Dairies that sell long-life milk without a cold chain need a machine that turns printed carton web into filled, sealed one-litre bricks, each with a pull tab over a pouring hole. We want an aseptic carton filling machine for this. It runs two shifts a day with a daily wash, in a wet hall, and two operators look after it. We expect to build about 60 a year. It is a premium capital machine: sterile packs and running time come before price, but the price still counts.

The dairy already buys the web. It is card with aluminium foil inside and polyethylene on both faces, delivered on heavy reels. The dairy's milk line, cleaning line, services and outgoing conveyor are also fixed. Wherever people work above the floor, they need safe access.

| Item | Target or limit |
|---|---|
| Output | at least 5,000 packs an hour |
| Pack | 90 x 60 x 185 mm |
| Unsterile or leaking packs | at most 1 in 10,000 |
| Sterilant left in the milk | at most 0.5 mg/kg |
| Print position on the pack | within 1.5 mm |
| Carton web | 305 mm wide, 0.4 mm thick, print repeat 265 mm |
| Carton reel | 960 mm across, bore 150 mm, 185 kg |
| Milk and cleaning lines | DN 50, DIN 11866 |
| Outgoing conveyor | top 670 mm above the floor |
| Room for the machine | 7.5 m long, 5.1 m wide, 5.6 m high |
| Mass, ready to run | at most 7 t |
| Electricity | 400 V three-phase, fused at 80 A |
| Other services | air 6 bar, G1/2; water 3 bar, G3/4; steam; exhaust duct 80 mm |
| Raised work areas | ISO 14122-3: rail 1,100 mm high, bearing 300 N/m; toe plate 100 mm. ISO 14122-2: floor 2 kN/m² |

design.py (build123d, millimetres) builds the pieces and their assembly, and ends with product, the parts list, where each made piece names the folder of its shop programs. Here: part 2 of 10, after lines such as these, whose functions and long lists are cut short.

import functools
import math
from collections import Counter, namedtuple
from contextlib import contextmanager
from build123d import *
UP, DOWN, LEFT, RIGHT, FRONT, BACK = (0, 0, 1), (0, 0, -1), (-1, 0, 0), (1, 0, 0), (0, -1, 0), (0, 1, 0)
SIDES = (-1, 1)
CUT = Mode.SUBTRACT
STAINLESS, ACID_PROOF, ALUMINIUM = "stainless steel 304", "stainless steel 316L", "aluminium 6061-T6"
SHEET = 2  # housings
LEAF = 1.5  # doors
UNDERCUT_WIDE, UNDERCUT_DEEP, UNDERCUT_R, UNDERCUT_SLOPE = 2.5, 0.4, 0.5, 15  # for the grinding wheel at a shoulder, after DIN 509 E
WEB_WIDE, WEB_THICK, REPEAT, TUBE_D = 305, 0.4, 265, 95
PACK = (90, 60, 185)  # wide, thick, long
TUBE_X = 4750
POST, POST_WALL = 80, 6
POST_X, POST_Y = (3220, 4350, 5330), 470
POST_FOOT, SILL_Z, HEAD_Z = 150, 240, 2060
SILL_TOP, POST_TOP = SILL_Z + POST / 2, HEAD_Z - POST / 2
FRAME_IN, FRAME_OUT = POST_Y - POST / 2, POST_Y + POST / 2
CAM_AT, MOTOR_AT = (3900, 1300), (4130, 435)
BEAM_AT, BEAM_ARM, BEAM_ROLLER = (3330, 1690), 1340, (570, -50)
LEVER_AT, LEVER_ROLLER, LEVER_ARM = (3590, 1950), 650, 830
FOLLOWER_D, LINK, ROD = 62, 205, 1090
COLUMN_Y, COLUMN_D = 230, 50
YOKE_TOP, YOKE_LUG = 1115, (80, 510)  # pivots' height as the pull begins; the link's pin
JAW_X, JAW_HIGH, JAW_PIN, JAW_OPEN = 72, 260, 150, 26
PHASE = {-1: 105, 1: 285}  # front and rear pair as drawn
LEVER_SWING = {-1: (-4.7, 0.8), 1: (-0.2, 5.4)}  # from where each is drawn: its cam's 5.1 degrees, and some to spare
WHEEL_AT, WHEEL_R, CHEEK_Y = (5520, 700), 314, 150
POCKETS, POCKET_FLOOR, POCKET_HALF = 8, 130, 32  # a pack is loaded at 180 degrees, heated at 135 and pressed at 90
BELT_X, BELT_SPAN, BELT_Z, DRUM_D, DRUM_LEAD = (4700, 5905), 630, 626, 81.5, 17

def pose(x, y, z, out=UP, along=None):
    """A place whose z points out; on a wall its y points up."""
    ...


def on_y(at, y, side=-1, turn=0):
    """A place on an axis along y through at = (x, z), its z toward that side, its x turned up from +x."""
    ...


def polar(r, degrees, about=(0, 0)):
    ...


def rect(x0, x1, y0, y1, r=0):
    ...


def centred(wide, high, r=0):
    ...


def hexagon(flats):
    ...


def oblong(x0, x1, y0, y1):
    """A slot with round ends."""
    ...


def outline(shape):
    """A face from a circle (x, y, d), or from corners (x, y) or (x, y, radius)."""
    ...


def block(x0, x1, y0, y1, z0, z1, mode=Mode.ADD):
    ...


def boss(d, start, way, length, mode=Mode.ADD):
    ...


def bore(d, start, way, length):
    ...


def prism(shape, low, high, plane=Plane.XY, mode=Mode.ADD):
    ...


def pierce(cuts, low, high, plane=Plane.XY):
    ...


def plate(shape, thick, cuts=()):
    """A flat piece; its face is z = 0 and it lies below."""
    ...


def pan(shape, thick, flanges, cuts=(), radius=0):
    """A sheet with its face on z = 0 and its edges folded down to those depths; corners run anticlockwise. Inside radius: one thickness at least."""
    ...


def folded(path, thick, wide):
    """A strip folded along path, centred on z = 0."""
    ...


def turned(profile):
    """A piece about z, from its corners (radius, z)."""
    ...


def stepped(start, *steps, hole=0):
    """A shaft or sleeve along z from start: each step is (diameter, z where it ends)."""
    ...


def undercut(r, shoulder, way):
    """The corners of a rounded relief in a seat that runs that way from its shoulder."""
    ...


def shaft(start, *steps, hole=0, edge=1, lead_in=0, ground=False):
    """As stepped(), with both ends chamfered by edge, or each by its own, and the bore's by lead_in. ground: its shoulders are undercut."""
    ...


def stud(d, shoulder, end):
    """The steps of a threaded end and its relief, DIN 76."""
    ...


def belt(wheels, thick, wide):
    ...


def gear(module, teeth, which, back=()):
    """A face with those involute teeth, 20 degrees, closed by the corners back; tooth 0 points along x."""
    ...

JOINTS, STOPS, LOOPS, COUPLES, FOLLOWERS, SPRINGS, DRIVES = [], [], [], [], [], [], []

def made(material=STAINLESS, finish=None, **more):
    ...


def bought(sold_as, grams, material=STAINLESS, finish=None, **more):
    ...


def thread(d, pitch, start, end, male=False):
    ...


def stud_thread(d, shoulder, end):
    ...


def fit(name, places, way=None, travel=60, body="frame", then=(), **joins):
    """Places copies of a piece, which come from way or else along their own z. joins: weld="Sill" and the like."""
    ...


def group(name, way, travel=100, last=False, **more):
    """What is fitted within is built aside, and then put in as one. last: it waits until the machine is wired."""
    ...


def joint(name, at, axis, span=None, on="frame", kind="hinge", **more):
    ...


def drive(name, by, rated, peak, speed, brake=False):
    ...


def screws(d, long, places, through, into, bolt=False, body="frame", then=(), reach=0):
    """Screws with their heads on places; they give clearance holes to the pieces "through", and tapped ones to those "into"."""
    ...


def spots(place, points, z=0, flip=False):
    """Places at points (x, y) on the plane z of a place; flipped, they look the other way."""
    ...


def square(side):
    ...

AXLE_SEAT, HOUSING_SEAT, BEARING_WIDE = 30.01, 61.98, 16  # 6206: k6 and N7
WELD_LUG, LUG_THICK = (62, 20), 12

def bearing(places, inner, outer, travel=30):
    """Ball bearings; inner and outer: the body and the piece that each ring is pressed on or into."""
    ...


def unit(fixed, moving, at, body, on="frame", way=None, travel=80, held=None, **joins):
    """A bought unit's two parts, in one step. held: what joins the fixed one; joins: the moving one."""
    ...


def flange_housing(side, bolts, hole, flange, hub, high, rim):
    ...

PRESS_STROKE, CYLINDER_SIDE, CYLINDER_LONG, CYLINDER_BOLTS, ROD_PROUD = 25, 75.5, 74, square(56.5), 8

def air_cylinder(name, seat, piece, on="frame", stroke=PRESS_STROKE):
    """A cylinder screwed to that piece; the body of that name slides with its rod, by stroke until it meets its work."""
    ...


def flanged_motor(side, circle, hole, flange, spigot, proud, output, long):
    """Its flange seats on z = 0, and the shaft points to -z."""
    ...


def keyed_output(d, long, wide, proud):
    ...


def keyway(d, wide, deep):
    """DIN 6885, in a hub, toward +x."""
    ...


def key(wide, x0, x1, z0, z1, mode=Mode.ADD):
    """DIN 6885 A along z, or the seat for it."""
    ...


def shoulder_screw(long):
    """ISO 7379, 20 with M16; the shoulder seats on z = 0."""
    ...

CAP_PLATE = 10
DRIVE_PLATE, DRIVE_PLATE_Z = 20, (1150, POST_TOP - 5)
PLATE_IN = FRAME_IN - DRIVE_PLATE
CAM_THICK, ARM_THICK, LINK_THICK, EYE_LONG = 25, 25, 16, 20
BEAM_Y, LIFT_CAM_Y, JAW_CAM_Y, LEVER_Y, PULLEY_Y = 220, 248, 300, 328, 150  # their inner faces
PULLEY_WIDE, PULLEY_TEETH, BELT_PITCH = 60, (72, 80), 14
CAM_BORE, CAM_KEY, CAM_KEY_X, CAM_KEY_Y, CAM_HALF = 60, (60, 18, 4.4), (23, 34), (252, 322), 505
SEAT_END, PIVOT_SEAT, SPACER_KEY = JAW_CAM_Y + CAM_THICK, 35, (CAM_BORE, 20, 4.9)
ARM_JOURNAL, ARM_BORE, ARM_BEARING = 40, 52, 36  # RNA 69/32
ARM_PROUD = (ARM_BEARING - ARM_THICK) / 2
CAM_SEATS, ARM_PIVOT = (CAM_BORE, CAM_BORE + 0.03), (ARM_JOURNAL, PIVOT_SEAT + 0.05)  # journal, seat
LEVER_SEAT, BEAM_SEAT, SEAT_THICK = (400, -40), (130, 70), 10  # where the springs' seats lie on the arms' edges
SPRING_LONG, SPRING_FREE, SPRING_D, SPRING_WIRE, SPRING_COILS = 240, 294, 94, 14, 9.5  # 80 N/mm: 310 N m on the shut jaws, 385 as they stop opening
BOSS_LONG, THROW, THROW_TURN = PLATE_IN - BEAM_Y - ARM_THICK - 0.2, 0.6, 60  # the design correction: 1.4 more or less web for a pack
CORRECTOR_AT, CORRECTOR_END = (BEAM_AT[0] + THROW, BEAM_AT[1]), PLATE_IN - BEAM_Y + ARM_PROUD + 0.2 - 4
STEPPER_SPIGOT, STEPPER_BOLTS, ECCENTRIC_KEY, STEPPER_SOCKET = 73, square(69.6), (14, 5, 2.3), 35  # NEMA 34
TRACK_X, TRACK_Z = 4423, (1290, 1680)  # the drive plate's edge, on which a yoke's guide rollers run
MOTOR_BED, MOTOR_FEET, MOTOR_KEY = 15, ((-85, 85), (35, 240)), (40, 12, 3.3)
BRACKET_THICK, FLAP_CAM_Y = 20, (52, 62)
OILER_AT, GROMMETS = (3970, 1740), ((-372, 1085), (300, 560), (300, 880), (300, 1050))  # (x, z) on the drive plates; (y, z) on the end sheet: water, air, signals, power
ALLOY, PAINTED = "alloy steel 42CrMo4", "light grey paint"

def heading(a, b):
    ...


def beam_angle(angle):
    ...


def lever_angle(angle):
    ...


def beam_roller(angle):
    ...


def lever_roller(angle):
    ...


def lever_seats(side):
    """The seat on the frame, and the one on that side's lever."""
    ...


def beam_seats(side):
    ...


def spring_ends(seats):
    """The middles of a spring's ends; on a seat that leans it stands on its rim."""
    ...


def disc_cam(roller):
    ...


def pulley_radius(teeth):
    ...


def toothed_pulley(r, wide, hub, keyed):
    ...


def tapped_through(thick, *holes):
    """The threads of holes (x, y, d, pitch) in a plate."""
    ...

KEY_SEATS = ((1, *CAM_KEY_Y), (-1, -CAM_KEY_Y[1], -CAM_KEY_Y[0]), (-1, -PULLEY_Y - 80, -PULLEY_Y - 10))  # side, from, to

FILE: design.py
@made(ALLOY, threads=[thread(16, 2, (0, 0, s * CAM_HALF), (0, 0, s * (CAM_HALF - 30))) for s in SIDES])
def make_camshaft():
    journal, seat = CAM_SEATS  # UCF212
    with BuildPart() as part:
        add(shaft(-CAM_HALF, (journal, -SEAT_END - 2), (57, -SEAT_END), (seat, -PULLEY_Y), (75, LIFT_CAM_Y), (seat, SEAT_END), (57, SEAT_END + 2), (journal, CAM_HALF), edge=2))
        for side, *ends in KEY_SEATS:
            key(CAM_KEY[1], *(side * x for x in CAM_KEY_X), *ends, CUT)
        for s in SIDES:
            bore(16, (0, 0, s * CAM_HALF), (0, 0, -s), 30)  # for eye bolts
    return part.part


@bought("parallel key DIN 6885 A 18 x 11 x 70", 103, "steel C45")
def make_cam_key():
    with BuildPart() as part:
        key(CAM_KEY[1], *CAM_KEY_X, -70, 0)
    return part.part


@made("steel C45", "blackened steel")
def make_cam_spacer():
    with BuildPart() as part:
        add(shaft(LIFT_CAM_Y + CAM_THICK - JAW_CAM_Y, (88, 0), hole=CAM_BORE + 0.1))
        pierce([keyway(*SPACER_KEY)], -JAW_CAM_Y, 0)
    return part.part


@made(ALLOY)
def make_lift_cam():
    return disc_cam(beam_roller)


@made(ALLOY)
def make_jaw_cam():
    return disc_cam(lever_roller)


@bought("timing pulley 14M, 80 teeth, 55 mm belt, bore 60", 18000, "cast iron", "blackened steel")
def make_cam_pulley():
    return toothed_pulley(pulley_radius(PULLEY_TEETH[1]), PULLEY_WIDE, (2 * CAM_BORE, LIFT_CAM_Y - PULLEY_Y), CAM_KEY)


TAPER_D, TAPER_LONG, TAPER_CIRCLE, TAPER_SCREW, TAPER_SLIT, TAPER_HUB = 108, 50.8, 101.6, 15.9, 1.5, 160  # taper bush 3020


@bought("timing pulley 14M, 72 teeth, 55 mm belt, with slit taper clamp bush 3020, bore 40, and its two grub screws", 17500, "cast iron", "blackened steel")
def make_motor_pulley():
    """It slides onto the keyed shaft by hand; the grub screws then draw the bush shut, so no force goes through the gearbox's bearings."""
    with BuildPart() as part:
        add(toothed_pulley(pulley_radius(PULLEY_TEETH[0]), PULLEY_WIDE, (TAPER_HUB, TAPER_LONG), MOTOR_KEY))
        block(-TAPER_D / 2, 0, -TAPER_SLIT / 2, TAPER_SLIT / 2, 0, TAPER_LONG, CUT)
        add(stepped(TAPER_LONG - 1, (TAPER_D + 1, TAPER_LONG), hole=TAPER_D - 1), mode=CUT)  # the seam between bush and hub
        with Locations(*((0, s * TAPER_CIRCLE / 2, TAPER_LONG) for s in SIDES)):
            add(plate(hexagon(TAPER_SCREW / 2), 8), mode=CUT)
        bore(TAPER_SCREW, (TAPER_CIRCLE / 2, 0, TAPER_LONG), DOWN, 30)  # to jack the bush out
    return part.part


@bought("timing belt 14M, 55 wide, 2856 long", 1600, "rubber", "black rubber")
def make_main_belt():
    return belt([(0, 0, pulley_radius(PULLEY_TEETH[1])), (MOTOR_AT[0] - CAM_AT[0], MOTOR_AT[1] - CAM_AT[1], pulley_radius(PULLEY_TEETH[0]))], 4, 55)


MAIN_MOTOR = "helical gear motor 4 kW, 55 rpm, shaft 40, height 140, 400 V, with brake, multi-turn absolute encoder and tapped feet"


@bought(MAIN_MOTOR, 72000, "cast iron", "blue paint", threads=[thread(16, 2, (x, -140, z), (x, -110, z)) for x in MOTOR_FEET[0] for z in MOTOR_FEET[1]])
def make_main_motor():
    with BuildPart() as part:
        prism(rect(-66, 66, -125, 88, 40), 0, 260)
        block(-115, 115, -140, -110, 10, 260)
        boss(221, (0, -16, 260), UP, 360)
        block(-60, 60, 80, 160, 300, 430)
        pierce([(x, z, 16) for x in MOTOR_FEET[0] for z in MOTOR_FEET[1]], 110, 140, Plane.XZ)
        bore(40.1, (0, 0, 0), UP, 100)
    return part.part


@bought(MAIN_MOTOR, 1800, "steel C45")
def make_main_motor_shaft():
    with BuildPart() as part:
        boss(40, (0, 0, -80), UP, 180)
        block(15, 23, -6, 6, -75, -5)
    return part.part


CAM_BEARING = "wash-down four-bolt flange bearing, size 212, bore 60"


@bought(CAM_BEARING, 3825, "cast iron", "green paint")
def make_cam_bearing_housing():
    return flange_housing(175, 143, 19, 20, 136, 48, 75.6)


@bought(CAM_BEARING, 675, "bearing steel 100Cr6")
def make_cam_bearing_ring():
    return stepped(3.6, (75.6, 68.7), hole=60)


FOLLOWER = "stud cam follower KR 62, needle bearing, short stud M24 x 1.5"


@bought(FOLLOWER, 330, "bearing steel 100Cr6", threads=[thread(24, 1.5, (0, 0, 0), (0, 0, -24), True)])
def make_follower_stud():
    return stepped(-24, (24, 0), (44, 1), (30, 30), (44, 31))


@bought(FOLLOWER, 450, "bearing steel 100Cr6")
def make_follower_roller():
    return stepped(1.1, (FOLLOWER_D, 29.9), hole=30.1)


BEAM_TAPS = ((*BEAM_ROLLER, 24, 1.5), (BEAM_ARM, 0, 16, 2))
LEVER_TAPS = ((LEVER_ROLLER, 0, 24, 1.5), (LEVER_ARM, 0, 16, 2))


@made("structural steel S355", PAINTED, threads=tapped_through(ARM_THICK, *BEAM_TAPS))
def make_lifting_beam():
    (x, z), (seat, top) = BEAM_ROLLER, BEAM_SEAT
    under = [(-50, -45, 40), (45, -45, 30), (seat - 40, top - 80, 30), (seat + 60, top - 80), (x - 110, 10), (x - 45, z - 35, 20), (x + 45, z - 35, 20), (x + 110, 10)]
    shape = [*under, (BEAM_ARM + 26, -26, 24), (BEAM_ARM + 26, 26, 24), (x, 250, 60), (seat + 65, top, 40), (-50, top, 40)]
    windows = [[(250, 50, 6), (x - 35, 70, 15), (x - 35, 175, 15)], [(x + 35, 70, 15), (1050, 50, 6), (x + 35, 180, 15)]]
    return plate(shape, ARM_THICK, [(0, 0, ARM_BORE), *(hole[:3] for hole in BEAM_TAPS), *windows])


@made("structural steel S355", PAINTED, threads=tapped_through(ARM_THICK, *LEVER_TAPS))
def make_jaw_lever():
    return plate(rect(-42, LEVER_ARM + 30, -40, 40, 30), ARM_THICK, [(0, 0, ARM_BORE), *(hole[:3] for hole in LEVER_TAPS)])


SHOULDER_THREAD = [thread(16, 2, (0, 0, 0), (0, 0, -20), True)]


def arm_coil(long):
    return stepped(0, (SPRING_D, long), hole=SPRING_D - 2 * SPRING_WIRE)


@made("spring steel")
def make_lever_spring():
    return arm_coil(SPRING_LONG)


@made("spring steel")
def make_rear_lever_spring():
    """The same spring, squeezed by the open jaws."""
    return arm_coil(math.dist(*map(tuple, spring_ends(lever_seats(1)))))


@bought("double-row needle roller bearing RNA 69/32, 40 x 52 x 36, greased and sealed", 160, "bearing steel 100Cr6")
def make_arm_bearing():
    return shaft(-ARM_THICK - ARM_PROUD, (ARM_BORE + 0.03, ARM_PROUD), hole=ARM_JOURNAL + 0.04, lead_in=0.6)


@made(ALLOY)
def make_arm_pivot():
    return shaft(-10, (58, 0), (ARM_PIVOT[0], ARM_BEARING + 0.4), (ARM_PIVOT[1], 86), ground=True)


def eccentric_blank():
    seat, r, journal = ARM_BEARING + 0.4, AXLE_SEAT / 2, ARM_JOURNAL / 2 + 1
    with BuildPart() as part:
        add(turned([(0, -10), (28, -10), (29, -9), (29, 0), (journal, 0), (journal, seat - 3), (18, seat), *undercut(r, seat, 1), (r, CORRECTOR_END - 1), (r - 1, CORRECTOR_END), (0, CORRECTOR_END)]))
        bore(ECCENTRIC_KEY[0], (0, 0, CORRECTOR_END), DOWN, STEPPER_SOCKET)
    return part.part


@made(ALLOY)
def make_beam_eccentric():
    """A beam's pivot. Turned while the jaws pull, it lengthens or shortens their stroke, and so keeps the print in register."""
    with BuildPart() as part:
        add(eccentric_blank())
        prism(outline((0, 0, 58)) - outline((THROW, 0, ARM_JOURNAL)), 0, ARM_BEARING, mode=CUT)
        prism(outline((0, 0, 58)) - outline((THROW, 0, ARM_JOURNAL - 2 * UNDERCUT_DEEP)), 0, UNDERCUT_WIDE, mode=CUT)
        pierce([keyway(*ECCENTRIC_KEY)], CORRECTOR_END - STEPPER_SOCKET, CORRECTOR_END)
    return part.part


STEPPER = "sealed stepper motor 86 x 98, keyed shaft 14, 6.8 N m, 24 V"


@bought(STEPPER, 2900, ALUMINIUM, "black paint")
def make_stepper():
    return flanged_motor(86, 98.4, 6.5, 10, STEPPER_SPIGOT, 2, 14, 98)


@bought(STEPPER, 100, "steel C45")
def make_stepper_shaft():
    return keyed_output(14, 37, 5, 2)


def link(long, eye, hole):
    return plate(oblong(-eye / 2, long + eye / 2, -eye / 2, eye / 2), LINK_THICK, [(0, 0, hole), (long, 0, hole)])


@made()
def make_yoke_link():
    return link(LINK, 44, 24)


@made()
def make_jaw_rod():
    return link(ROD, 46, 24)


@bought("oil-filled sintered bronze bush 20 x 24 x 20", 19, "phosphor bronze")
def make_eye_bush():
    return shaft(-EYE_LONG, (24.04, 0), hole=20, edge=0.4)


@bought("shoulder screw ISO 7379 20 x 20, M16", 140, ALLOY, threads=SHOULDER_THREAD)
def make_link_pin():
    return shoulder_screw(EYE_LONG)


def layer(at, y, thick, side, turn=0):
    """The place of a flat piece that lies from y to y + thick on that side of the web's middle, its face to the front."""
    return on_y(at, min(side * y, side * (y + thick)), -1, turn)


PAIR = {-1: "front", 1: "rear"}
for s in SIDES:
    fit("Drive plate", layer(CAM_AT, PLATE_IN, DRIVE_PLATE, s), LEFT, 1300, weld="Base post")
fit("Beam boss", [on_y(CORRECTOR_AT, s * PLATE_IN, -s) for s in SIDES], LEFT, 250, weld="Drive plate")
fit("Lever boss", [on_y(LEVER_AT, s * PLATE_IN, -s) for s in SIDES], LEFT, 500, weld="Drive plate")
stub = (lever_seats(1)[0] * Pos(0, 0, -SEAT_THICK - POST / 2)).position
fit("Deck stub", [on_y((stub.X, stub.Z), s * PLATE_IN, -s, lever_angle(PHASE[-1])) for s in SIDES], LEFT, 250, weld="Drive plate")
fit("Cross rail", pose(BEAM_AT[0] + BEAM_SEAT[0], FRAME_IN, HEAD_Z, FRONT, UP), UP, 100, weld="Head rail")
fit("Motor bed", Pos(MOTOR_AT[0], 0, SILL_TOP + MOTOR_BED), FRONT, 1100, weld="Drive sill")
fit("Column bracket", [pose(TUBE_X, 0, POST_TOP, UP, (s, 0, 0)) for s in SIDES], DOWN, weld="Head rail")
with group("camshaft", [(0, 0, -590), (0, -1100, 0)]):
    fit("Camshaft", on_y(CAM_AT, 0, -1, PHASE[-1]), body="camshaft")
    fit("Cam key", on_y(CAM_AT, PULLEY_Y + 10, -1, PHASE[1]), tuple(Plane(on_y(CAM_AT, 0, -1, PHASE[1])).x_dir), body="camshaft")
    fit("Cam pulley", on_y(CAM_AT, PULLEY_Y, 1, PHASE[1]), travel=370, body="camshaft", press="Camshaft")
    for s in SIDES:
        fit("Cam key", layer(CAM_AT, CAM_KEY_Y[0], 70, s, PHASE[s]), tuple(Plane(on_y(CAM_AT, 0, -1, PHASE[s])).x_dir), body="camshaft")
        fit("Lift cam", layer(CAM_AT, LIFT_CAM_Y, CAM_THICK, s, PHASE[s]), (0, s, 0), 270, "camshaft", press="Camshaft")
        fit("Cam spacer", layer(CAM_AT, JAW_CAM_Y, LIFT_CAM_Y + CAM_THICK - JAW_CAM_Y, s, PHASE[s]), (0, s, 0), 240, "camshaft")
        fit("Jaw cam", layer(CAM_AT, JAW_CAM_Y, CAM_THICK, s, PHASE[s]), (0, s, 0), 220, "camshaft", press="Camshaft")
for s in SIDES:
    seat = on_y(CAM_AT, s * FRAME_IN, s)
    unit("Cam bearing housing", "Cam bearing ring", seat, "camshaft", travel=100, press="Camshaft")
    screws(16, 40, spots(seat, square(143), 20), "Cam bearing housing", "Drive plate", True)
with group("main motor", [(0, 0, 30), (0, -800, 0)]):
    motor = unit("Main motor", "Main motor shaft", on_y(MOTOR_AT, PULLEY_Y - 10), "main motor")
    fit("Motor pulley", on_y(MOTOR_AT, PULLEY_Y, 1), travel=80, body="main motor", clamp="Main motor shaft")
screws(16, 40, [pose(MOTOR_AT[0] + x, PULLEY_Y - 10 - y, SILL_TOP, DOWN) for x in MOTOR_FEET[0] for y in MOTOR_FEET[1]], "", "Main motor", True)
fit("Main belt", on_y(CAM_AT, PULLEY_Y + PULLEY_WIDE / 2), "wound")
joint("camshaft", (CAM_AT[0], 0, CAM_AT[1]), FRONT, after={f"{pair} corrector": 0 for pair in PAIR.values()})
joint("main motor", (MOTOR_AT[0], 0, MOTOR_AT[1]), FRONT)
COUPLES.append({"follows": "main motor", "drive": "camshaft", "between": ["Motor pulley-1", "Cam pulley-1"], "belt": "Main belt-1"})
drive("camshaft", motor, 700, 900, 55 * 6 * PULLEY_TEETH[0] / PULLEY_TEETH[1], brake=True)


def sweep_of(law, side, spare=0):
    """How far the cams move a part either way from where it is drawn."""
    values = [law(angle) - law(PHASE[side]) for angle in range(360)]
    return math.floor(10 * (min(values) - spare)) / 10, math.ceil(10 * (max(values) + spare)) / 10


def cam_arm(name, piece, side, pivot, y, law, roller, roller_side, cam, toward, path, on="frame"):
    """A beam or lever with its bearing and its roller; gives the place of its pivot."""
    with group(name, path):
        fit(piece, layer(pivot, y, ARM_THICK, side, law(PHASE[side])), body=name)
        fit("Arm bearing", layer(pivot, y, ARM_THICK, side), body=name, press=piece)
        seat = on_y(roller, side * (y + ARM_THICK * (roller_side > 0)), side * roller_side)
        wheel = unit("Follower stud", "Follower roller", seat, f"{name} roller", name)
    joint(name, (pivot[0], side * y, pivot[1]), FRONT, LEVER_SWING[side] if on == "frame" else sweep_of(law, side, 0.2 + THROW_TURN), on)
    joint(f"{name} roller", seat.position, FRONT, on=name)
    FOLLOWERS.append({"joint": name, "between": [wheel[1], cam], "toward": toward})
    return on_y(pivot, side * (y - ARM_PROUD - 0.2), side)


def arm_spring(name, piece, seats, pieces, path):
    """The spring that keeps an arm's roller on its cam; on the levers it also shuts the jaws. It goes in strapped between its seats."""
    ends = spring_ends(seats)
    with group(f"{name} spring", path):
        fit("Spring seat", seats[0])
        copy, = fit(piece, pose(*ends[0], tuple((ends[1] - ends[0]).normalized()), BACK))
        fit("Spring seat", seats[1], tuple(-Plane(seats[1]).z_dir), body=name)
    SPRINGS.append({"copy": copy, "from": ["frame", tuple(ends[0])], "to": [name, tuple(ends[1])]})
    for seat, holder, body in zip(seats, pieces, ("frame", name)):
        screws(6, 90, spots(seat, [(0, 0)], -SEAT_THICK - POST, True), holder, "Spring seat", body=body)


for k, s in enumerate(SIDES, 1):
    a, name = PHASE[s], f"{PAIR[s]} lever"
    seat = cam_arm(name, "Jaw lever", s, LEVER_AT, LEVER_Y, lever_angle, lever_roller(a), -1, f"Jaw cam-{k}", 1, [(-130, 0, 0), (0, -s * 230, 0), (-900, 0, 0)])
    fit("Arm pivot", seat, (0, -s, 0), 100, press="Lever boss")
    arm_spring(name, "Rear lever spring" if s > 0 else "Lever spring", lever_seats(s), ("Deck stub", "Jaw lever"), [(0, -s * 230, 0), (-900, 0, 0)])

    name, corrector = f"{PAIR[s]} beam", f"{PAIR[s]} corrector"
    joint(corrector, (CORRECTOR_AT[0], s * PLATE_IN, CORRECTOR_AT[1]), FRONT, (-THROW_TURN, THROW_TURN))
    bearing(on_y(CORRECTOR_AT, s * (PLATE_IN - BOSS_LONG + ARM_PROUD + BEARING_WIDE), -s), (corrector, "Beam eccentric"), ("frame", "Beam boss"))
    seat = cam_arm(name, "Lifting beam", s, BEAM_AT, BEAM_Y, beam_angle, beam_roller(a), 1, f"Lift cam-{k}", -1, [(0, -s * 100, 0), (-1600, 0, 0)], corrector)
    fit("Beam eccentric", seat * pose(THROW, 0, 0, UP, LEFT), (0, -s, 0), 210, corrector)
    bearing(on_y(CORRECTOR_AT, s * (PLATE_IN - 4 - BEARING_WIDE), s), (corrector, "Beam eccentric"), ("frame", "Beam boss"), 50)
    seat = on_y(CORRECTOR_AT, s * PLATE_IN, s, 180)
    drive(corrector, unit("Stepper", "Stepper shaft", seat, corrector, press="Beam eccentric"), 5, 6.8, 360)
    screws(6, 30, spots(seat, STEPPER_BOLTS, 10), "Stepper", "Beam boss")
    arm_spring(name, "Lever spring", beam_seats(s), ("Cross rail", "Lifting beam"), [(0, -s * 130, 0), (0, 0, -10), (-900, 0, 0)])

HYDRAULIC_X, HYDRAULIC_BOLTS, PACK_PORTS = 3460, [(a * 120, b * 265) for a in SIDES for b in SIDES], [(x, y, 435) for x in (0, -40) for y in (-155, -85)]  # hooks, knives


@bought("hydraulic power pack 1.5 kW, 8 l/min, 90 bar, tank 40 l, 400 V, with relief valve and four 3/2 valves 24 V, dry", 63000, "cast iron", "blue paint")
def make_hydraulic_pack():
    with BuildPart() as part:
        block(-150, 150, -285, 285, 0, 8)
        prism(centred(300, 490, 20), 8, 320)
        boss(178, (0, 110, 320), UP, 310)
        block(-60, 60, -190, -50, 320, 420)
        pierce([(x, y, 11) for x, y in HYDRAULIC_BOLTS], 0, 8)
        for at in PACK_PORTS:
            boss(19, at, DOWN, 15)  # hose adapter DN 6
            bore(6, at, DOWN, 30)
    return part.part


fit("Motor bed", Pos(HYDRAULIC_X, 0, SILL_TOP + MOTOR_BED), FRONT, 1100, weld="Drive sill")
fit("Hydraulic pack", Pos(HYDRAULIC_X, 0, SILL_TOP + MOTOR_BED), FRONT, 900)
screws(10, 25, spots(Pos(HYDRAULIC_X, 0, SILL_TOP + MOTOR_BED + 8), HYDRAULIC_BOLTS), "Hydraulic pack", "Motor bed", True)
fit("Drive end sheet", pose(POST_X[0] - POST / 2 - LEAF, 0, 0, LEFT), weld="Cross rail")


@bought("drip oiler, lance 10 x 175 with two nozzles, M12 x 1.5, push-in 4", 95, threads=[thread(12, 1.5, (0, 0, 0), (0, 0, -12), True)])
def make_cam_oiler():
    with BuildPart() as part:
        add(stepped(-175, (10, -12), (12, 0)))
        prism(hexagon(17), 0, 12)
        bore(4, (0, 0, 12), DOWN, 184)
        for y in (LIFT_CAM_Y, JAW_CAM_Y):
            bore(1.5, (0, 0, y + CAM_THICK / 2 - FRAME_IN), FRONT, 5)
    return part.part


@bought("rubber grommet 50, bore 36, for sheet of 1.5", 16, "rubber EPDM", "black rubber")
def make_grommet():
    return shaft(-LEAF - 3, (53, -LEAF), (50, 0), (58, 3), hole=36, edge=(2, 1))


fit("Cam oiler", [pose(OILER_AT[0], s * FRAME_IN, OILER_AT[1], (0, s, 0)) for s in SIDES], travel=190)
fit("Grommet", [pose(POST_X[0] - POST / 2 - LEAF, *at, LEFT) for at in GROMMETS], travel=12, snap="Drive end sheet")


# ---------------------------------------------------------------- final folder and belts

CHEEK, CHEEK_TOP, BELT_HALF, BELT_SIDE, GEARBOX_Y, SIDE_PAD_Z = 10, 410, 80, 6, 275, 222
WHEEL_KEY, WHEEL_KEY_X, WHEEL_KEY_LONG, WHEEL_SEATS, WHEEL_SPIGOT = (30, 8, 3.3), (11, 18), 60, (30, 30.04), 80
SERVO_KEY, SERVO_BOLTS = (22, 8, 3.3), [polar(50, 45 + 90 * k) for k in range(4)]
STAR_Y, STAR_THICK, FINGER = 18, 6, 22
PACK_END, HEAT_AT, NOZZLE_OFF = POCKET_FLOOR + PACK[2], 180 - 360 / POCKETS, 20
NOZZLES_AT = [polar(r, HEAT_AT) for r in (PACK_END - NOZZLE_OFF, POCKET_FLOOR + NOZZLE_OFF)]  # in the corners under the resting pack's outer and inner ears
PHOTOCELL_AT, EAR_HEATER_END, EAR_HEATER_TIP = (230, 66), 155, -108
EAR_JET = 1.5
FIN_R, FIN_ARC, FIN_LEAD, FIN_TAIL, FIN_THICK = PACK_END + 4, (102, 138), 225, 12, 3
PLOUGH_Y, PLOUGH_THICK = PACK[0] / 2 + 3, 5
PAD_FACE = CHEEK_Y + CHEEK - CAP_PLATE - PRESS_STROKE - PACK[0] / 2  # from their cylinders, which end their stroke at the pack's size
NOSE_D, BELT_Y, BELT_WIDE = 40, 50, 40  # two belts run on beside the stars, level with the pocket
NOSE_AT = (BELT_SPAN, (DRUM_D - NOSE_D) / 2)
BED_X, BED_TOP, BED_SCREWS, BRIDGE = 310, DRUM_D / 2 - 0.5, 120, 12
TAKE_UP, JACK_X = 8, 30


@made(threads=tapped_through(CHEEK, *((*at, 24, 1.5) for at in NOZZLES_AT)))
def make_folder_cheek():
    foot = SILL_TOP - WHEEL_AT[1]
    return plate([(-220, foot), (160, foot), (110, 0), (110, CHEEK_TOP), (-110, CHEEK_TOP), (-345, 125, 15), (-300, 85, 15), (-110, 45, 20), (-110, 0)], CHEEK, [(0, 0, 45), (0, SIDE_PAD_Z, 20), *((*at, 24) for at in NOZZLES_AT), rect(-90, 70, foot + 70, -110, 30)])


@made()
def make_folder_bridge():
    return plate(centred(2 * BELT_HALF, 2 * (CHEEK_Y + CHEEK)), BRIDGE, [(0, 0, 20)])


@made()
def make_gearbox_stool():
    reach = GEARBOX_Y - CHEEK_Y - CHEEK
    return pan(centred(180, 120), 8, (0, reach, 0, reach), [(0, 0, WHEEL_SPIGOT)], 12)  # planetary square 90


@made()
def make_wheel_star():
    back, pitch = POCKET_HALF + FINGER, 360 / POCKETS
    root, tip = back / math.tan(math.radians(pitch / 2)), math.sqrt(WHEEL_R**2 - back**2)
    finger = [(POCKET_FLOOR, POCKET_HALF, 0), (tip - 30, POCKET_HALF, 0), (tip, POCKET_HALF + 8, 2), (tip, back, 2)]
    arm = [(root, -back, 4), *((x, s * y, r) for s in SIDES for x, y, r in finger[::s])]
    return plate([(*polar(math.hypot(x, y), heading((0, 0), (x, y)) + pitch * k), r) for k in range(POCKETS) for x, y, r in arm], STAR_THICK, [(0, 0, 60.2)])


@made()
def make_wheel_hub():
    with BuildPart() as part:
        add(shaft(-40, (60, -STAR_Y), (78, STAR_Y), (60, 40), hole=30))
        pierce([keyway(*WHEEL_KEY)], -40, 40)
    return part.part


@made()
def make_wheel_shaft():
    journal, seat = WHEEL_SEATS  # UCF206
    with BuildPart() as part:
        add(shaft(-222, (journal, -40), (seat, 40), (36, 162), (journal, 205)))
        key(WHEEL_KEY[1], *WHEEL_KEY_X, -WHEEL_KEY_LONG / 2, WHEEL_KEY_LONG / 2, CUT)
    return part.part


@bought("parallel key DIN 6885 A 8 x 7 x 60", 26, "steel C45")
def make_wheel_key():
    with BuildPart() as part:
        key(WHEEL_KEY[1], *WHEEL_KEY_X, -WHEEL_KEY_LONG, 0)
    return part.part


@made()
def make_fin_guide():
    """Its mouth opens 20 beyond the pillow pack's fin. As the wheel lifts the pack, the ramp pushes it onto the pocket's floor, squares both ends and lays the fins flat."""
    end = lambda r, angle, run: polar(run, angle + 90, polar(r, angle))
    face = lambda r: [end(r, FIN_ARC[0], -FIN_TAIL), (*polar(r / math.cos(math.radians(FIN_ARC[1] - FIN_ARC[0]) / 2), sum(FIN_ARC) / 2), r), end(r, FIN_ARC[1], FIN_LEAD)]
    return plate(face(FIN_R + FIN_THICK) + face(FIN_R)[::-1], 2 * CHEEK_Y)


@made()
def make_ear_plough():
    """The two edges of its notch turn a side's hot ears onto the pack, and hold them down as far as the pad."""
    start, end = polar(POCKET_FLOOR - 10, 128), -POST / 2 - 3
    shape = [(end, start[1], 4), (end, 2 * FIN_R), polar(FIN_R + 6, 130), (*polar(PACK_END - 37, 108), 20), (*polar(POCKET_FLOOR + 40, 113), 20), (*start, 4)]
    return plate((outline(shape) & outline((0, 0, 2 * FIN_R))).face(), PLOUGH_THICK)


@made()
def make_stripper():
    """It stands between the stars, and its back pushes the finished pack out onto the belt."""
    foot = SILL_TOP - WHEEL_AT[1]
    shape = [(100, foot), (160, foot), (300, -150, 60), (300, 150, 190), (50, 150, 190), (-10, 108, 3), (100, 40, 60)]
    return plate(shape, 8, [rect(140, 250, -170, 40, 50)])


@made()
def make_drop_chute():
    """The cut pack slides down it and lies flat on the belt."""
    return folded([(-100, 240), (-60, 138), (60, 48)], SHEET, 2 * BELT_HALF)


@bought("air heater 230 V 1.5 kW with thermocouple and thermal fuse, on M24 x 1.5, with a ten-jet nozzle that is turned and clamped", 630, threads=[thread(24, 1.5, (0, 0, 0), (0, 0, -CHEEK), True)])
def make_ear_heater():
    """Five jets in its end melt the pack's side, and five toward +x the ear, for the 0.35 s that the wheel rests."""
    with BuildPart() as part:
        add(stepped(EAR_HEATER_TIP, (16, -CHEEK), (24, 0), (34, EAR_HEATER_END - 10), (12, EAR_HEATER_END)))
        prism(hexagon(36), 0, 10)
        add(stepped(EAR_HEATER_TIP + 2, (13, -2 * CHEEK), (4, EAR_HEATER_END)), mode=CUT)
        pierce([(*polar(4.5, 72 * k), EAR_JET) for k in range(5)], EAR_HEATER_TIP, EAR_HEATER_TIP + 2)
        for k in range(-2, 3):
            bore(EAR_JET, (0, 0, EAR_HEATER_TIP + 9 + 6 * (k % 2)), (*polar(1, 22 * k), 0), 10)
    return part.part


WHEEL_BEARING = "wash-down four-bolt flange bearing, size 206, bore 30"
WHEEL_MOTOR = "AC servo motor 80 flange, 0.75 kW, on planetary gearbox 90, ratio 20"
DRUM_MOTOR = "drum motor 81.5 x 150, 24 V 50 W, 0.6 m/s"
BELT_ROLLER = "stainless stub roller 40 x 46, crowned, with ball bearings, shaft tapped M8"
DRUM_THREADS = [thread(8, 1.25, (0, 0, s * BELT_HALF), (0, 0, s * (BELT_HALF - 16))) for s in SIDES]


@bought(WHEEL_BEARING, 960, "cast iron", "green paint")
def make_wheel_bearing_housing():
    return flange_housing(108, 83, 12, 14, 80, 31, 39.7)


@bought(WHEEL_BEARING, 140, "bearing steel 100Cr6")
def make_wheel_bearing_ring():
    return stepped(2.1, (39.7, 40.2), hole=30)


@bought("bellows coupling 56, clamp hubs 30 and 22, 60 N m", 380, ALUMINIUM)
def make_wheel_coupling():
    with BuildPart() as part:
        add(turned([(15, 0), (28, 0), (28, 55), (11, 55), (11, 22), (15, 22)]))
        pierce([keyway(*SERVO_KEY)], 22, 55)
    return part.part


@bought(WHEEL_MOTOR, 6200, ALUMINIUM, "black paint")
def make_wheel_motor():
    return flanged_motor(90, 100, 6.6, 8, WHEEL_SPIGOT, 10, 22, 239)


@bought(WHEEL_MOTOR, 290, "steel C45")
def make_wheel_motor_shaft():
    return keyed_output(SERVO_KEY[0], 48, SERVO_KEY[1], 3)


@made(threads=[stud_thread(10, -ROD_PROUD, 6)])
def make_folder_pad():
    return shaft(-PAD_FACE, (68, 8 - PAD_FACE), (16, -ROD_PROUD), *stud(10, -ROD_PROUD, 6))


@made(threads=tapped_through(BELT_SIDE, (*PHOTOCELL_AT, 18, 1)))
def make_belt_side():
    """The screw in the drum's shaft slides in a slot, and the drum's lead lies in an open one; the window takes the jack screw and its lug."""
    foot, lug, half = SILL_TOP - BELT_Z, JACK_X - LUG_THICK, WELD_LUG[0] / 2 + 0.1
    shape = [(-30, -45, 20), (20, -45), (20, foot), (105, foot), (105, -130), (205, -30), (BELT_SPAN + 30, -30, 20), (BELT_SPAN + 30, 85, 20), (-30, 85, 20)]
    jack = [(lug - 0.2, half), (JACK_X, half), (JACK_X, 7), (JACK_X + 50, 7)]
    slots = [oblong(x, TAKE_UP + 4.5, z - 4.5, z + 4.5) for x, z in ((-TAKE_UP - 4.5, 0), (-40, DRUM_LEAD))]
    return plate(shape, BELT_SIDE, [(*PHOTOCELL_AT, 18), *slots, [(x, s * z) for s in SIDES for x, z in jack[::-s]]])

@bought(DRUM_MOTOR, 340, threads=DRUM_THREADS)
def make_drum_motor_shaft():
    """Its lead leaves the flange at the rear end."""
    with BuildPart() as part:
        add(stepped(-BELT_HALF, (48, 4 - BELT_HALF), (20, BELT_HALF)))
        for s in SIDES:
            bore(8, (0, 0, s * BELT_HALF), (0, 0, -s), 16)
    return part.part


@bought(DRUM_MOTOR, 2700)
def make_drum_motor_shell():
    return stepped(5 - BELT_HALF, (DRUM_D, BELT_HALF - 5), hole=20.1)


@bought(BELT_ROLLER, 120, threads=[thread(8, 1.25, (0, 0, 0), (0, 0, -16))])
def make_belt_roller_shaft():
    return turned([(0, -53), (10, -53), (10, 0), (4, 0), (4, -16), (0, -16)])


@bought(BELT_ROLLER, 210)
def make_belt_roller_shell():
    return stepped(-53, (NOSE_D, -7), hole=20.1)


@bought("endless food-grade conveyor belt 40 x 2, 1444 long", 140, "rubber PU", "blue plastic")
def make_pack_belt():
    return belt([(0, 0, DRUM_D / 2), (*NOSE_AT, NOSE_D / 2)], 2, BELT_WIDE)


def conveyor(name, at, rail):
    """Bed, drum, rollers and belts go in as one between the welded sides; the jack screws stretch each belt by 0.5 %, and track it."""
    outside = lambda x, z: [on_y((at[0] + x, at[1] + z), s * (BELT_HALF + BELT_SIDE), s) for s in SIDES]
    lugs = [pose(at[0] + JACK_X, s * (BELT_HALF + WELD_LUG[1] / 2), at[1], RIGHT, UP) for s in SIDES]
    fit("Belt side", [layer(at, BELT_HALF, BELT_SIDE, s) for s in SIDES], UP, weld=rail)
    for s, lug in zip(SIDES, lugs):
        fit("Weld lug", lug, (0, s, 0), 25, weld="Belt side")
    with group(name, UP, 140):
        fit("Folder bridge", pose(at[0] + BED_X, 0, at[1] + BED_TOP, UP, BACK))
        motor = unit("Drum motor shaft", "Drum motor shell", on_y(at, 0), name, way=UP)
        for s in SIDES:
            roller, seat = f"{PAIR[s]} {name} roller", on_y((at[0] + NOSE_AT[0], at[1] + NOSE_AT[1]), s * BELT_HALF, s)
            shell = unit("Belt roller shaft", "Belt roller shell", seat, roller)[1]
            loop, = fit("Pack belt", on_y(at, s * BELT_Y), "wound")
            joint(roller, seat.position, BACK)
            COUPLES.append({"follows": roller, "drive": name, "between": [shell, motor[1]], "belt": loop})
    joint(name, (at[0], 0, at[1]), BACK)
    drive(name, motor, 3, 6, 840)
    screws(6, 16, [head for s in SIDES for head in outside(BED_X + s * BED_SCREWS, BED_TOP - BRIDGE / 2)], "Belt side", "Folder bridge")
    screws(8, 16, outside(*NOSE_AT), "Belt side", "", True)
    screws(8, 16, outside(0, 0), "", "", True)
    for s, lug in zip(SIDES, lugs):
        screws(6, 30, [lug * Pos(0, 0, 7.52)], "", "", then=[(0, s * 40, 0), (0, 0, 120)])
    fit("Photocell", outside(*PHOTOCELL_AT)[1], travel=12)


conveyor("infeed", (BELT_X[0], BELT_Z), "Cross rail-6")
fit("Drop chute", on_y((TUBE_X, BELT_Z), 0), UP, weld="Belt side")
fit("Folder cheek", [layer(WHEEL_AT, CHEEK_Y, CHEEK, s) for s in SIDES], UP, 200, weld="Cross rail")
fit("Fin guide", on_y(WHEEL_AT, -CHEEK_Y), UP, 200, weld="Folder cheek")
fit("Ear plough", [layer(WHEEL_AT, PLOUGH_Y, PLOUGH_THICK, s) for s in SIDES], RIGHT, 400, weld="Fin guide")
fit("Folder bridge", Pos(WHEEL_AT[0], 0, WHEEL_AT[1] + CHEEK_TOP + BRIDGE), weld="Folder cheek")
fit("Gearbox stool", on_y(WHEEL_AT, GEARBOX_Y, 1), weld="Folder cheek")
with group("folder wheel", RIGHT, 500):
    fit("Wheel hub", on_y(WHEEL_AT, 0), body="folder wheel")
    fit("Wheel star", [on_y(WHEEL_AT, s * (STAR_Y + STAR_THICK), s) for s in SIDES], body="folder wheel", weld="Wheel hub")
with group("folder shaft", FRONT, 420):
    fit("Wheel shaft", on_y(WHEEL_AT, 0), body="folder wheel", press="Wheel hub")
    fit("Wheel key", on_y(WHEEL_AT, -30), RIGHT, body="folder wheel")
for s in SIDES:
    seat = on_y(WHEEL_AT, s * (CHEEK_Y + CHEEK), s)
    unit("Wheel bearing housing", "Wheel bearing ring", seat, "folder wheel", travel=64, then=[(0, 0, -200)], press="Wheel shaft")
    screws(10, 25, spots(seat, square(83), 14), "Wheel bearing housing", "Folder cheek", True, then=[(0, s * 40, 0)])
fit("Wheel coupling", on_y(WHEEL_AT, 203, 1), travel=100, body="folder wheel", clamp="Wheel shaft, Wheel motor shaft")
seat = on_y(WHEEL_AT, GEARBOX_Y, 1)
joint("folder wheel", (WHEEL_AT[0], 0, WHEEL_AT[1]), BACK)
drive("folder wheel", unit("Wheel motor", "Wheel motor shaft", seat, "folder wheel"), 45, 130, 900)
screws(6, 16, spots(seat, SERVO_BOLTS, 8), "Wheel motor", "Gearbox stool")
fit("Stripper", on_y(WHEEL_AT, -4), RIGHT, 400, weld="Cross rail")
fit("Ear heater", [on_y((WHEEL_AT[0] + x, WHEEL_AT[1] + z), s * (CHEEK_Y + CHEEK), s, HEAT_AT + 180 * k) for k, (x, z) in enumerate(NOZZLES_AT) for s in SIDES], travel=112, then=[(0, 0, 300)])
seat = pose(WHEEL_AT[0], 0, WHEEL_AT[1] + CHEEK_TOP + BRIDGE, UP, LEFT)
air_cylinder("top pad", seat, "Folder bridge")
fit("Folder pad", seat, [(0, 0, -20), (0, -100, 0), (200, 0, 0)], body="top pad")
for s in SIDES:  # each side pad's plate presses the ears at both ends of the pack
    name, seat = f"{PAIR[s]} pad", pose(WHEEL_AT[0], s * (CHEEK_Y + CHEEK), WHEEL_AT[1] + SIDE_PAD_Z, (0, s, 0))
    air_cylinder(name, seat, "Folder cheek")
    with group(name, [(0, -s * 24, 0), (200, 0, 0)]):
        fit("Folder pad", seat, body=name)
        fit("Cap plate", seat * Pos(0, 0, -PAD_FACE), (0, -s, 0), body=name, weld="Folder pad")
conveyor("outfeed", (BELT_X[1], BELT_Z), "Cross rail-5")


# ---------------------------------------------------------------- jaw system

JAW_Y = (62, LEVER_Y + ARM_THICK - COLUMN_Y)  # a jaw's upright, from its column
YOKE_D, YOKE_BORE, YOKE_CORE, YOKE_Z, YOKE_BUSH, WIPER = 84, 60, 57, (-60, 560), 60, 7
YOKE_LUG_Y = (BEAM_Y - COLUMN_Y, BEAM_Y + ARM_THICK - COLUMN_Y)
JAW_SEAT, JAW_JOURNAL, JAW_BORE, JAW_HUB = 30, 35, 42, 40
JAW_PIVOT = (JAW_SEAT + 0.04, JAW_JOURNAL - 0.06)
SECTOR_MODULE, SECTOR_TEETH, SECTOR_THICK, SECTOR_SCREWS = 4, 36, 19.8, [(0, 28), (0, -28)]
SECTOR_DOWELS, DOWEL_IN = [(30, 0), (-30, 0)], 12  # the dowels, reamed through sector and jaw as a pair, carry the torque; the screws hold it on
ARM_X, ARM_HALF, ARM_DEEP = (-26, 14), 25, 40
BAR_HALF, BAR_HIGH, BAR_REACH, BAR_SCREWS = 95, 30, JAW_X + ARM_X[0] - WEB_THICK, [(-86, 0), (86, 0)]
SEAM_GAP, COIL_D, RUBBER = 12, 4, (160, 5, 4)  # two seams, with the cut between them
RUBBER_FACE = BAR_REACH + 2 * WEB_THICK
KNIFE_HALF, KNIFE_Z, KNIFE_THICK, KNIFE_BEVEL, KNIFE_PIN_Z, KNIFE_STROKE = 77, (14, 44), 2, 12, 19, 12
KNIFE_SLOT, KNIFE_GROOVE = (2.2, 32), (4, 12)  # wide and deep, in the pressure bar and in the inductor
HOOK_X, HOOK_Z, HOOK_HEAD, HOOK_FLATS, HOOK_D, HOOK_PULL, KEEPER = 130, (46, 56), 28, 12.5, 12, 2, (50, 24)  # a keeper's cheeks are as thick as the lips that they feed
ARM_END, OIL_BORE = -COLUMN_Y - HOOK_X - KEEPER[0] / 2, 5
FLAP_PIN, FLAP_TOP, FLAP_HALF, FLAP_SWING, FLAP_ROLLER = (-14, 302), 457, 50, 12, (-19, 137)  # one repeat of paper lies along bars, shoulders and flap
FLAP_FOOT, FLAP_SPRING_X, FLAP_SPRING_Z, FLAP_SPRING_D, FLAP_SPRING_WIRE, FLAP_SPRING_FREE = -9, 20, (-11, 24), 14, 2.5, 41
FLAP_SPRINGS = [(FLAP_SPRING_X, 24 * k - 36) for k in range(4)]  # 13.5 N m against the product's 10
TAIL_Y, TAIL_Z, TAIL_END, WATER_PORTS, TERMINAL_FOOT = (-29, -41), -50, -395, (-421, -403), -58
JAW_STEEL, PIN_STEEL = "stainless steel 17-4PH", "stainless steel 420"
COLUMN_LONG, COLUMN_OIL_Z = POST_TOP - BRACKET_THICK - SILL_TOP, (110, 945)
DRIP_Z, OIL_WAY_Z, OIL_GROOVE, OIL_GROOVES_Z, PIVOT_HEAD = 80, 12, (1.5, 4), (0, sum(JAW_Y) / 2), JAW_Y[1] + 8
CROSS_PIN, DOWEL = (4, 16), (6, 26)


@made(PIN_STEEL, threads=[thread(8, 1, (0, COLUMN_D / 2, COLUMN_OIL_Z[0]), (0, COLUMN_D / 2 - 10, COLUMN_OIL_Z[0]))])
def make_jaw_column():
    """Oil rises through it and comes out between the yoke's bushes."""
    with BuildPart() as part:
        add(shaft(0, (COLUMN_D - 0.05, COLUMN_LONG), edge=2))
        bore(8, (0, 0, 0), UP, COLUMN_OIL_Z[1] + 10)
        bore(8, (0, COLUMN_D / 2, COLUMN_OIL_Z[0]), FRONT, 10)
        for z in COLUMN_OIL_Z:
            bore(4, (0, COLUMN_D / 2, z), FRONT, COLUMN_D / 2)
    return part.part


def yoke_casting(stock=0):
    half, barrel = YOKE_D / 2 + stock, YOKE_D - 4
    with BuildPart() as part:
        boss(barrel, (0, 0, YOKE_Z[0]), UP, YOKE_Z[1] - YOKE_Z[0])
        prism(centred(2 * JAW_X + 60, 60, 29), -half, half, Plane.XZ)
        prism(rect(-YOKE_LUG[0] - 24, YOKE_LUG[0] + 24, YOKE_LUG[1] - 26, YOKE_LUG[1] + 26, 20), -YOKE_LUG_Y[1], -YOKE_LUG_Y[0], Plane.XZ)
        on_barrel = lambda p: abs(math.hypot(p.X, p.Y) - barrel / 2) < 0.01 and (abs(p.Z) < 31 or abs(p.Z - YOKE_LUG[1]) < 27)
        fillet([edge for edge in part.edges() if on_barrel(edge @ 0.5)], 1.5)
        bore(YOKE_CORE, (0, 0, YOKE_Z[0]), UP, YOKE_Z[1] - YOKE_Z[0])
    return part.part


@made(threads=[thread(16, 2, *((s * YOKE_LUG[0], y, YOKE_LUG[1]) for y in YOKE_LUG_Y)) for s in SIDES])
def make_yoke():
    """The column's oil fills it between its bushes; a plugged cross drilling feeds both pivots, and the rest runs over onto the sectors' teeth."""
    deep = WIPER + YOKE_BUSH
    seat = turned([(0, 0), (YOKE_BORE / 2, 0), (YOKE_BORE / 2, deep), (0, deep + 0.27 * YOKE_BORE)])
    with BuildPart() as part:
        add(yoke_casting())
        with Locations(*(pose(0, 0, z, way) for z, way in zip(YOKE_Z, (UP, DOWN)))):
            add(seat, mode=CUT)
        pierce([hole for s in SIDES for hole in ((s * JAW_X, 0, JAW_SEAT), (s * YOKE_LUG[0], YOKE_LUG[1], 16))], -YOKE_D / 2, YOKE_D / 2, Plane.XZ)
        bore(3, (0, 0, DRIP_Z), BACK, YOKE_D / 2)
        for s in SIDES:
            bore(3, (0, 0, OIL_WAY_Z), (s, 0, 0), JAW_X)
            bore(CROSS_PIN[0], (s * JAW_X, 0, OIL_WAY_Z), (s, 0, 0), JAW_X)
    return part.part


GUIDE_ARM, GUIDE_ARM_SCREWS, TRACK_Y = 16, [(s * 57, sum(YOKE_LUG_Y) / 2) for s in SIDES], PLATE_IN + DRIVE_PLATE / 2 - COLUMN_Y


@made()
def make_guide_arm():
    """Two rollers on lugs under it straddle the drive plate's edge, and keep the yoke from turning on its column: 230 N/mm2 at 1.3 kN."""
    end, inner = TRACK_X + 2 - TUBE_X, YOKE_LUG_Y[0] + 1
    return plate([(80, inner, 4), (80, 70, 30), (-100, 100, 60), (end + 30, TRACK_Y + 72, 20), (end, TRACK_Y + 72), (end, TRACK_Y - 72), (-110, inner, 30)], GUIDE_ARM, [(0, 0, YOKE_D)])


NOZZLE_ARM = 50


@made(ACID_PROOF, threads=tapped_through(CHEEK, (0, 0, 24, 1.5)))
def make_nozzle_arm():
    """It takes the thread of an air heater, or of a yoke's guide roller."""
    return plate([(-25, -25, 25), (NOZZLE_ARM, -25), (NOZZLE_ARM, 25), (-25, 25, 25)], CHEEK, [(0, 0, 24)])


@made("bronze CuSn12")
def make_yoke_bush():
    return shaft(-YOKE_BUSH - WIPER, (YOKE_BORE + 0.06, -WIPER), hole=COLUMN_D + 0.05, lead_in=0.6)  # its seat closes it to size


@bought("wiper ring 50 x 60 x 7, steel case, FKM lip", 22, finish="black rubber")
def make_wiper():
    case = (YOKE_BORE + 0.16) / 2
    return turned([(25, -WIPER), (case, -WIPER), (case, 0), (27, 0), (25.6, 3), (25, 3)])


def pivot_blank():
    deep, wide = OIL_GROOVE
    with BuildPart() as part:
        add(shaft(-YOKE_D / 2, (JAW_PIVOT[0], YOKE_D / 2), (JAW_PIVOT[1], JAW_Y[1] + 0.2), (48, PIVOT_HEAD), ground=True))
        for z, d in zip(OIL_GROOVES_Z, (JAW_SEAT, JAW_JOURNAL)):
            add(stepped(z - wide / 2, (JAW_BORE, z + wide / 2), hole=d - 2 * deep), mode=CUT)
    return part.part


@made(PIN_STEEL)
def make_jaw_pivot():
    """Oil goes from a groove in the yoke, along the plugged bore, to a groove in the middle of the jaw's bush."""
    with BuildPart() as part:
        add(pivot_blank())
        bore(OIL_BORE, (0, 0, PIVOT_HEAD), DOWN, PIVOT_HEAD + OIL_GROOVE[1])
        for z in OIL_GROOVES_Z:
            bore(3, (0, 0, z), BACK, JAW_BORE / 2)
    return part.part


@made(ACID_PROOF)
def make_roller_pin():
    """It carries a pressure roller, or dowels a sector."""
    return shaft(-DOWEL[1] / 2, (DOWEL[0] + 0.02, DOWEL[1] / 2), edge=0.4)


@made("bronze CuSn12")
def make_jaw_bush():
    return shaft(JAW_Y[0], (JAW_BORE + 0.05, JAW_Y[1]), hole=JAW_JOURNAL + 0.04, lead_in=0.6)  # its seat closes it to size


def keeper_slot(y):
    """The T-slot in which a hook's head turns, as corners (x, y) of the sealing jaw."""
    mouth, lips, floor = (ARM_X[0] - 2 * (JAW_X + ARM_X[0]) + z for z in (HOOK_Z[0] - 15, HOOK_Z[0] - HOOK_PULL, HOOK_Z[1] + 3))
    half = [(mouth, HOOK_D / 2 + 1.5, 0), (lips, HOOK_D / 2 + 1.5, 0), (lips, HOOK_HEAD / 2 + 3.2, 3.2), (floor, HOOK_HEAD / 2 + 3.2, 3.2)]
    return [(x, y + s * off, r) for s in SIDES for x, off, r in half[::-s]]


def jaw_casting(hand, stock=0):
    """About its pivot; hand 1 closes toward -x. The cross arm reaches over the tube."""
    top = JAW_HIGH + ARM_HALF
    side = [(-JAW_HUB, -JAW_HUB, 39), (JAW_HUB, -JAW_HUB, 39), (JAW_HUB, JAW_HUB, 60), (ARM_X[1], 190, 60), (ARM_X[1], top, 0), (ARM_X[0], top, 0), (ARM_X[0], 190, 60), (-JAW_HUB, JAW_HUB, 60)]
    arm = [(ARM_END, top), (ARM_END, top - 2 * ARM_HALF), (JAW_Y[0], top - 2 * ARM_HALF, 30), (JAW_Y[0], 200), (JAW_Y[1], 200), (JAW_Y[1], top)]
    with BuildPart() as part:
        prism([(hand * x, z, r) for x, z, r in side], -JAW_Y[1], -JAW_Y[0], Plane.XZ)
        prism(arm, *sorted(hand * x for x in ARM_X), Plane.YZ)
        if stock:
            boss(2 * JAW_HUB - 4, (0, JAW_Y[0] - stock, 0), BACK, JAW_Y[1] - JAW_Y[0] + 2 * stock)
            block(0, hand * (ARM_X[0] - stock), -COLUMN_Y - BAR_HALF, BAR_HALF - COLUMN_Y, top - 2 * ARM_HALF, top)
        for y in (s * HOOK_X - COLUMN_Y for s in SIDES if hand > 0):
            prism(rect(ARM_X[0] - HOOK_Z[1], 0, y - KEEPER[0] / 2, y + KEEPER[0] / 2, 4), JAW_HIGH - KEEPER[1] / 2, JAW_HIGH + KEEPER[1] / 2)
            at_root = lambda p: abs(p.X - ARM_X[0]) < 0.01 and abs(p.Y - y) < KEEPER[0] / 2 + 1 and abs(p.Z - JAW_HIGH) < KEEPER[1] / 2 + 1
            fillet([edge for edge in part.edges() if at_root(edge @ 0.5)], 3)
    return part.part


ROD_PIN_THREAD = thread(16, 2, (0, JAW_Y[1], JAW_PIN), (0, JAW_Y[1] - 26, JAW_PIN))
CARTRIDGES = [(-COLUMN_Y - HOOK_X, 30), (-COLUMN_Y, 24), (HOOK_X - COLUMN_Y, 30)]
CAVITY_THREAD, CAVITY_STEP = 9, 2  # behind; the rest is a reamed bore, in which three O-rings keep the two galleries apart


def jaw(hand):
    with BuildPart() as part:
        add(jaw_casting(hand))
        bore(JAW_BORE, (0, JAW_Y[1], 0), FRONT, JAW_Y[1] - JAW_Y[0])
        bore(16, (0, JAW_Y[1], JAW_PIN), FRONT, 26)
    return part.part


@made(JAW_STEEL, threads=[ROD_PIN_THREAD])
def make_sealing_jaw():
    with BuildPart() as part:
        add(jaw(1))
        pierce([keeper_slot(s * HOOK_X - COLUMN_Y) for s in SIDES], JAW_HIGH - ARM_HALF, JAW_HIGH + ARM_HALF)
    return part.part


GALLERY_DEEP, GALLERY_OFF = (23.5, 9.5), 11  # the hooks' and the knife's: behind the bar's seat; under and over its bolts, with 4 of wall
OIL_PORTS = [(-ARM_X[0] - deep, JAW_Y[1], JAW_HIGH + s * GALLERY_OFF) for deep, s in zip(GALLERY_DEEP, SIDES)]  # ISO 9974, M12 x 1.5
GALLERY_LONG = [JAW_Y[1] - y for y, _ in CARTRIDGES[:2]]


@made(JAW_STEEL, threads=[ROD_PIN_THREAD, *(thread(12, 1.5, (x, y, z), (x, y - 14, z)) for x, y, z in OIL_PORTS), *(thread(d, 1.5, *((x - ARM_X[1], y, JAW_HIGH) for x in (0, CAVITY_THREAD))) for y, d in CARTRIDGES)])
def make_cutting_jaw():
    """One gallery brings oil to the two hook cylinders, another to the knife's, which cuts once the seams have cooled."""
    with BuildPart() as part:
        add(jaw(-1))
        pierce([(y, JAW_HIGH, d - CAVITY_STEP) for y, d in CARTRIDGES], -ARM_X[1], -ARM_X[0], Plane.YZ)
        pierce([(y, JAW_HIGH, d) for y, d in CARTRIDGES], -ARM_X[1], CAVITY_THREAD - ARM_X[1], Plane.YZ)
        for at, long in zip(OIL_PORTS, GALLERY_LONG):
            bore(12, at, FRONT, 14)
            bore(OIL_BORE, at, FRONT, long)
    return part.part


SECTOR_BACK = [(-39, 39, 38), (-39, -39, 38)]


@made(PIN_STEEL)
def make_jaw_sector():
    with BuildPart() as part:
        add(plate(gear(SECTOR_MODULE, SECTOR_TEETH, range(-3, 4), SECTOR_BACK), SECTOR_THICK, [(0, 0, JAW_JOURNAL + 1), *((*at, DOWEL[0]) for at in SECTOR_DOWELS)]))
        pierce([(x, y, 15) for x, y in SECTOR_SCREWS], -9, 0)
    return part.part


def sealing_bar(reach):
    """Its back is z = 0, on the cross arm; the jaw's column lies toward -x of the inductor."""
    block(-BAR_HALF, BAR_HALF, -BAR_HIGH / 2, BAR_HIGH / 2, 0, reach)


COIL_Z, COIL_TURN_X, COIL_BEND = BAR_REACH - COIL_D / 2, KNIFE_HALF + 11, SEAM_GAP / 2
COIL_GROOVE = [(-BAR_HALF, -COIL_BEND), (COIL_TURN_X, -COIL_BEND), (COIL_TURN_X, COIL_BEND), (-BAR_HALF, COIL_BEND)]


def coil_leg(y, drop_z, tail_y):
    x = -BAR_HALF - COIL_BEND
    return [(COIL_TURN_X, y, COIL_Z), (x, y, COIL_Z), (x, y, drop_z), (x, tail_y, drop_z), (x, tail_y, TAIL_Z), (TAIL_END, tail_y, TAIL_Z)]


COIL = (coil_leg(COIL_BEND, 8, TAIL_Y[0])[::-1] + coil_leg(-COIL_BEND, 20, TAIL_Y[1]), COIL_D, 0.8, COIL_BEND)
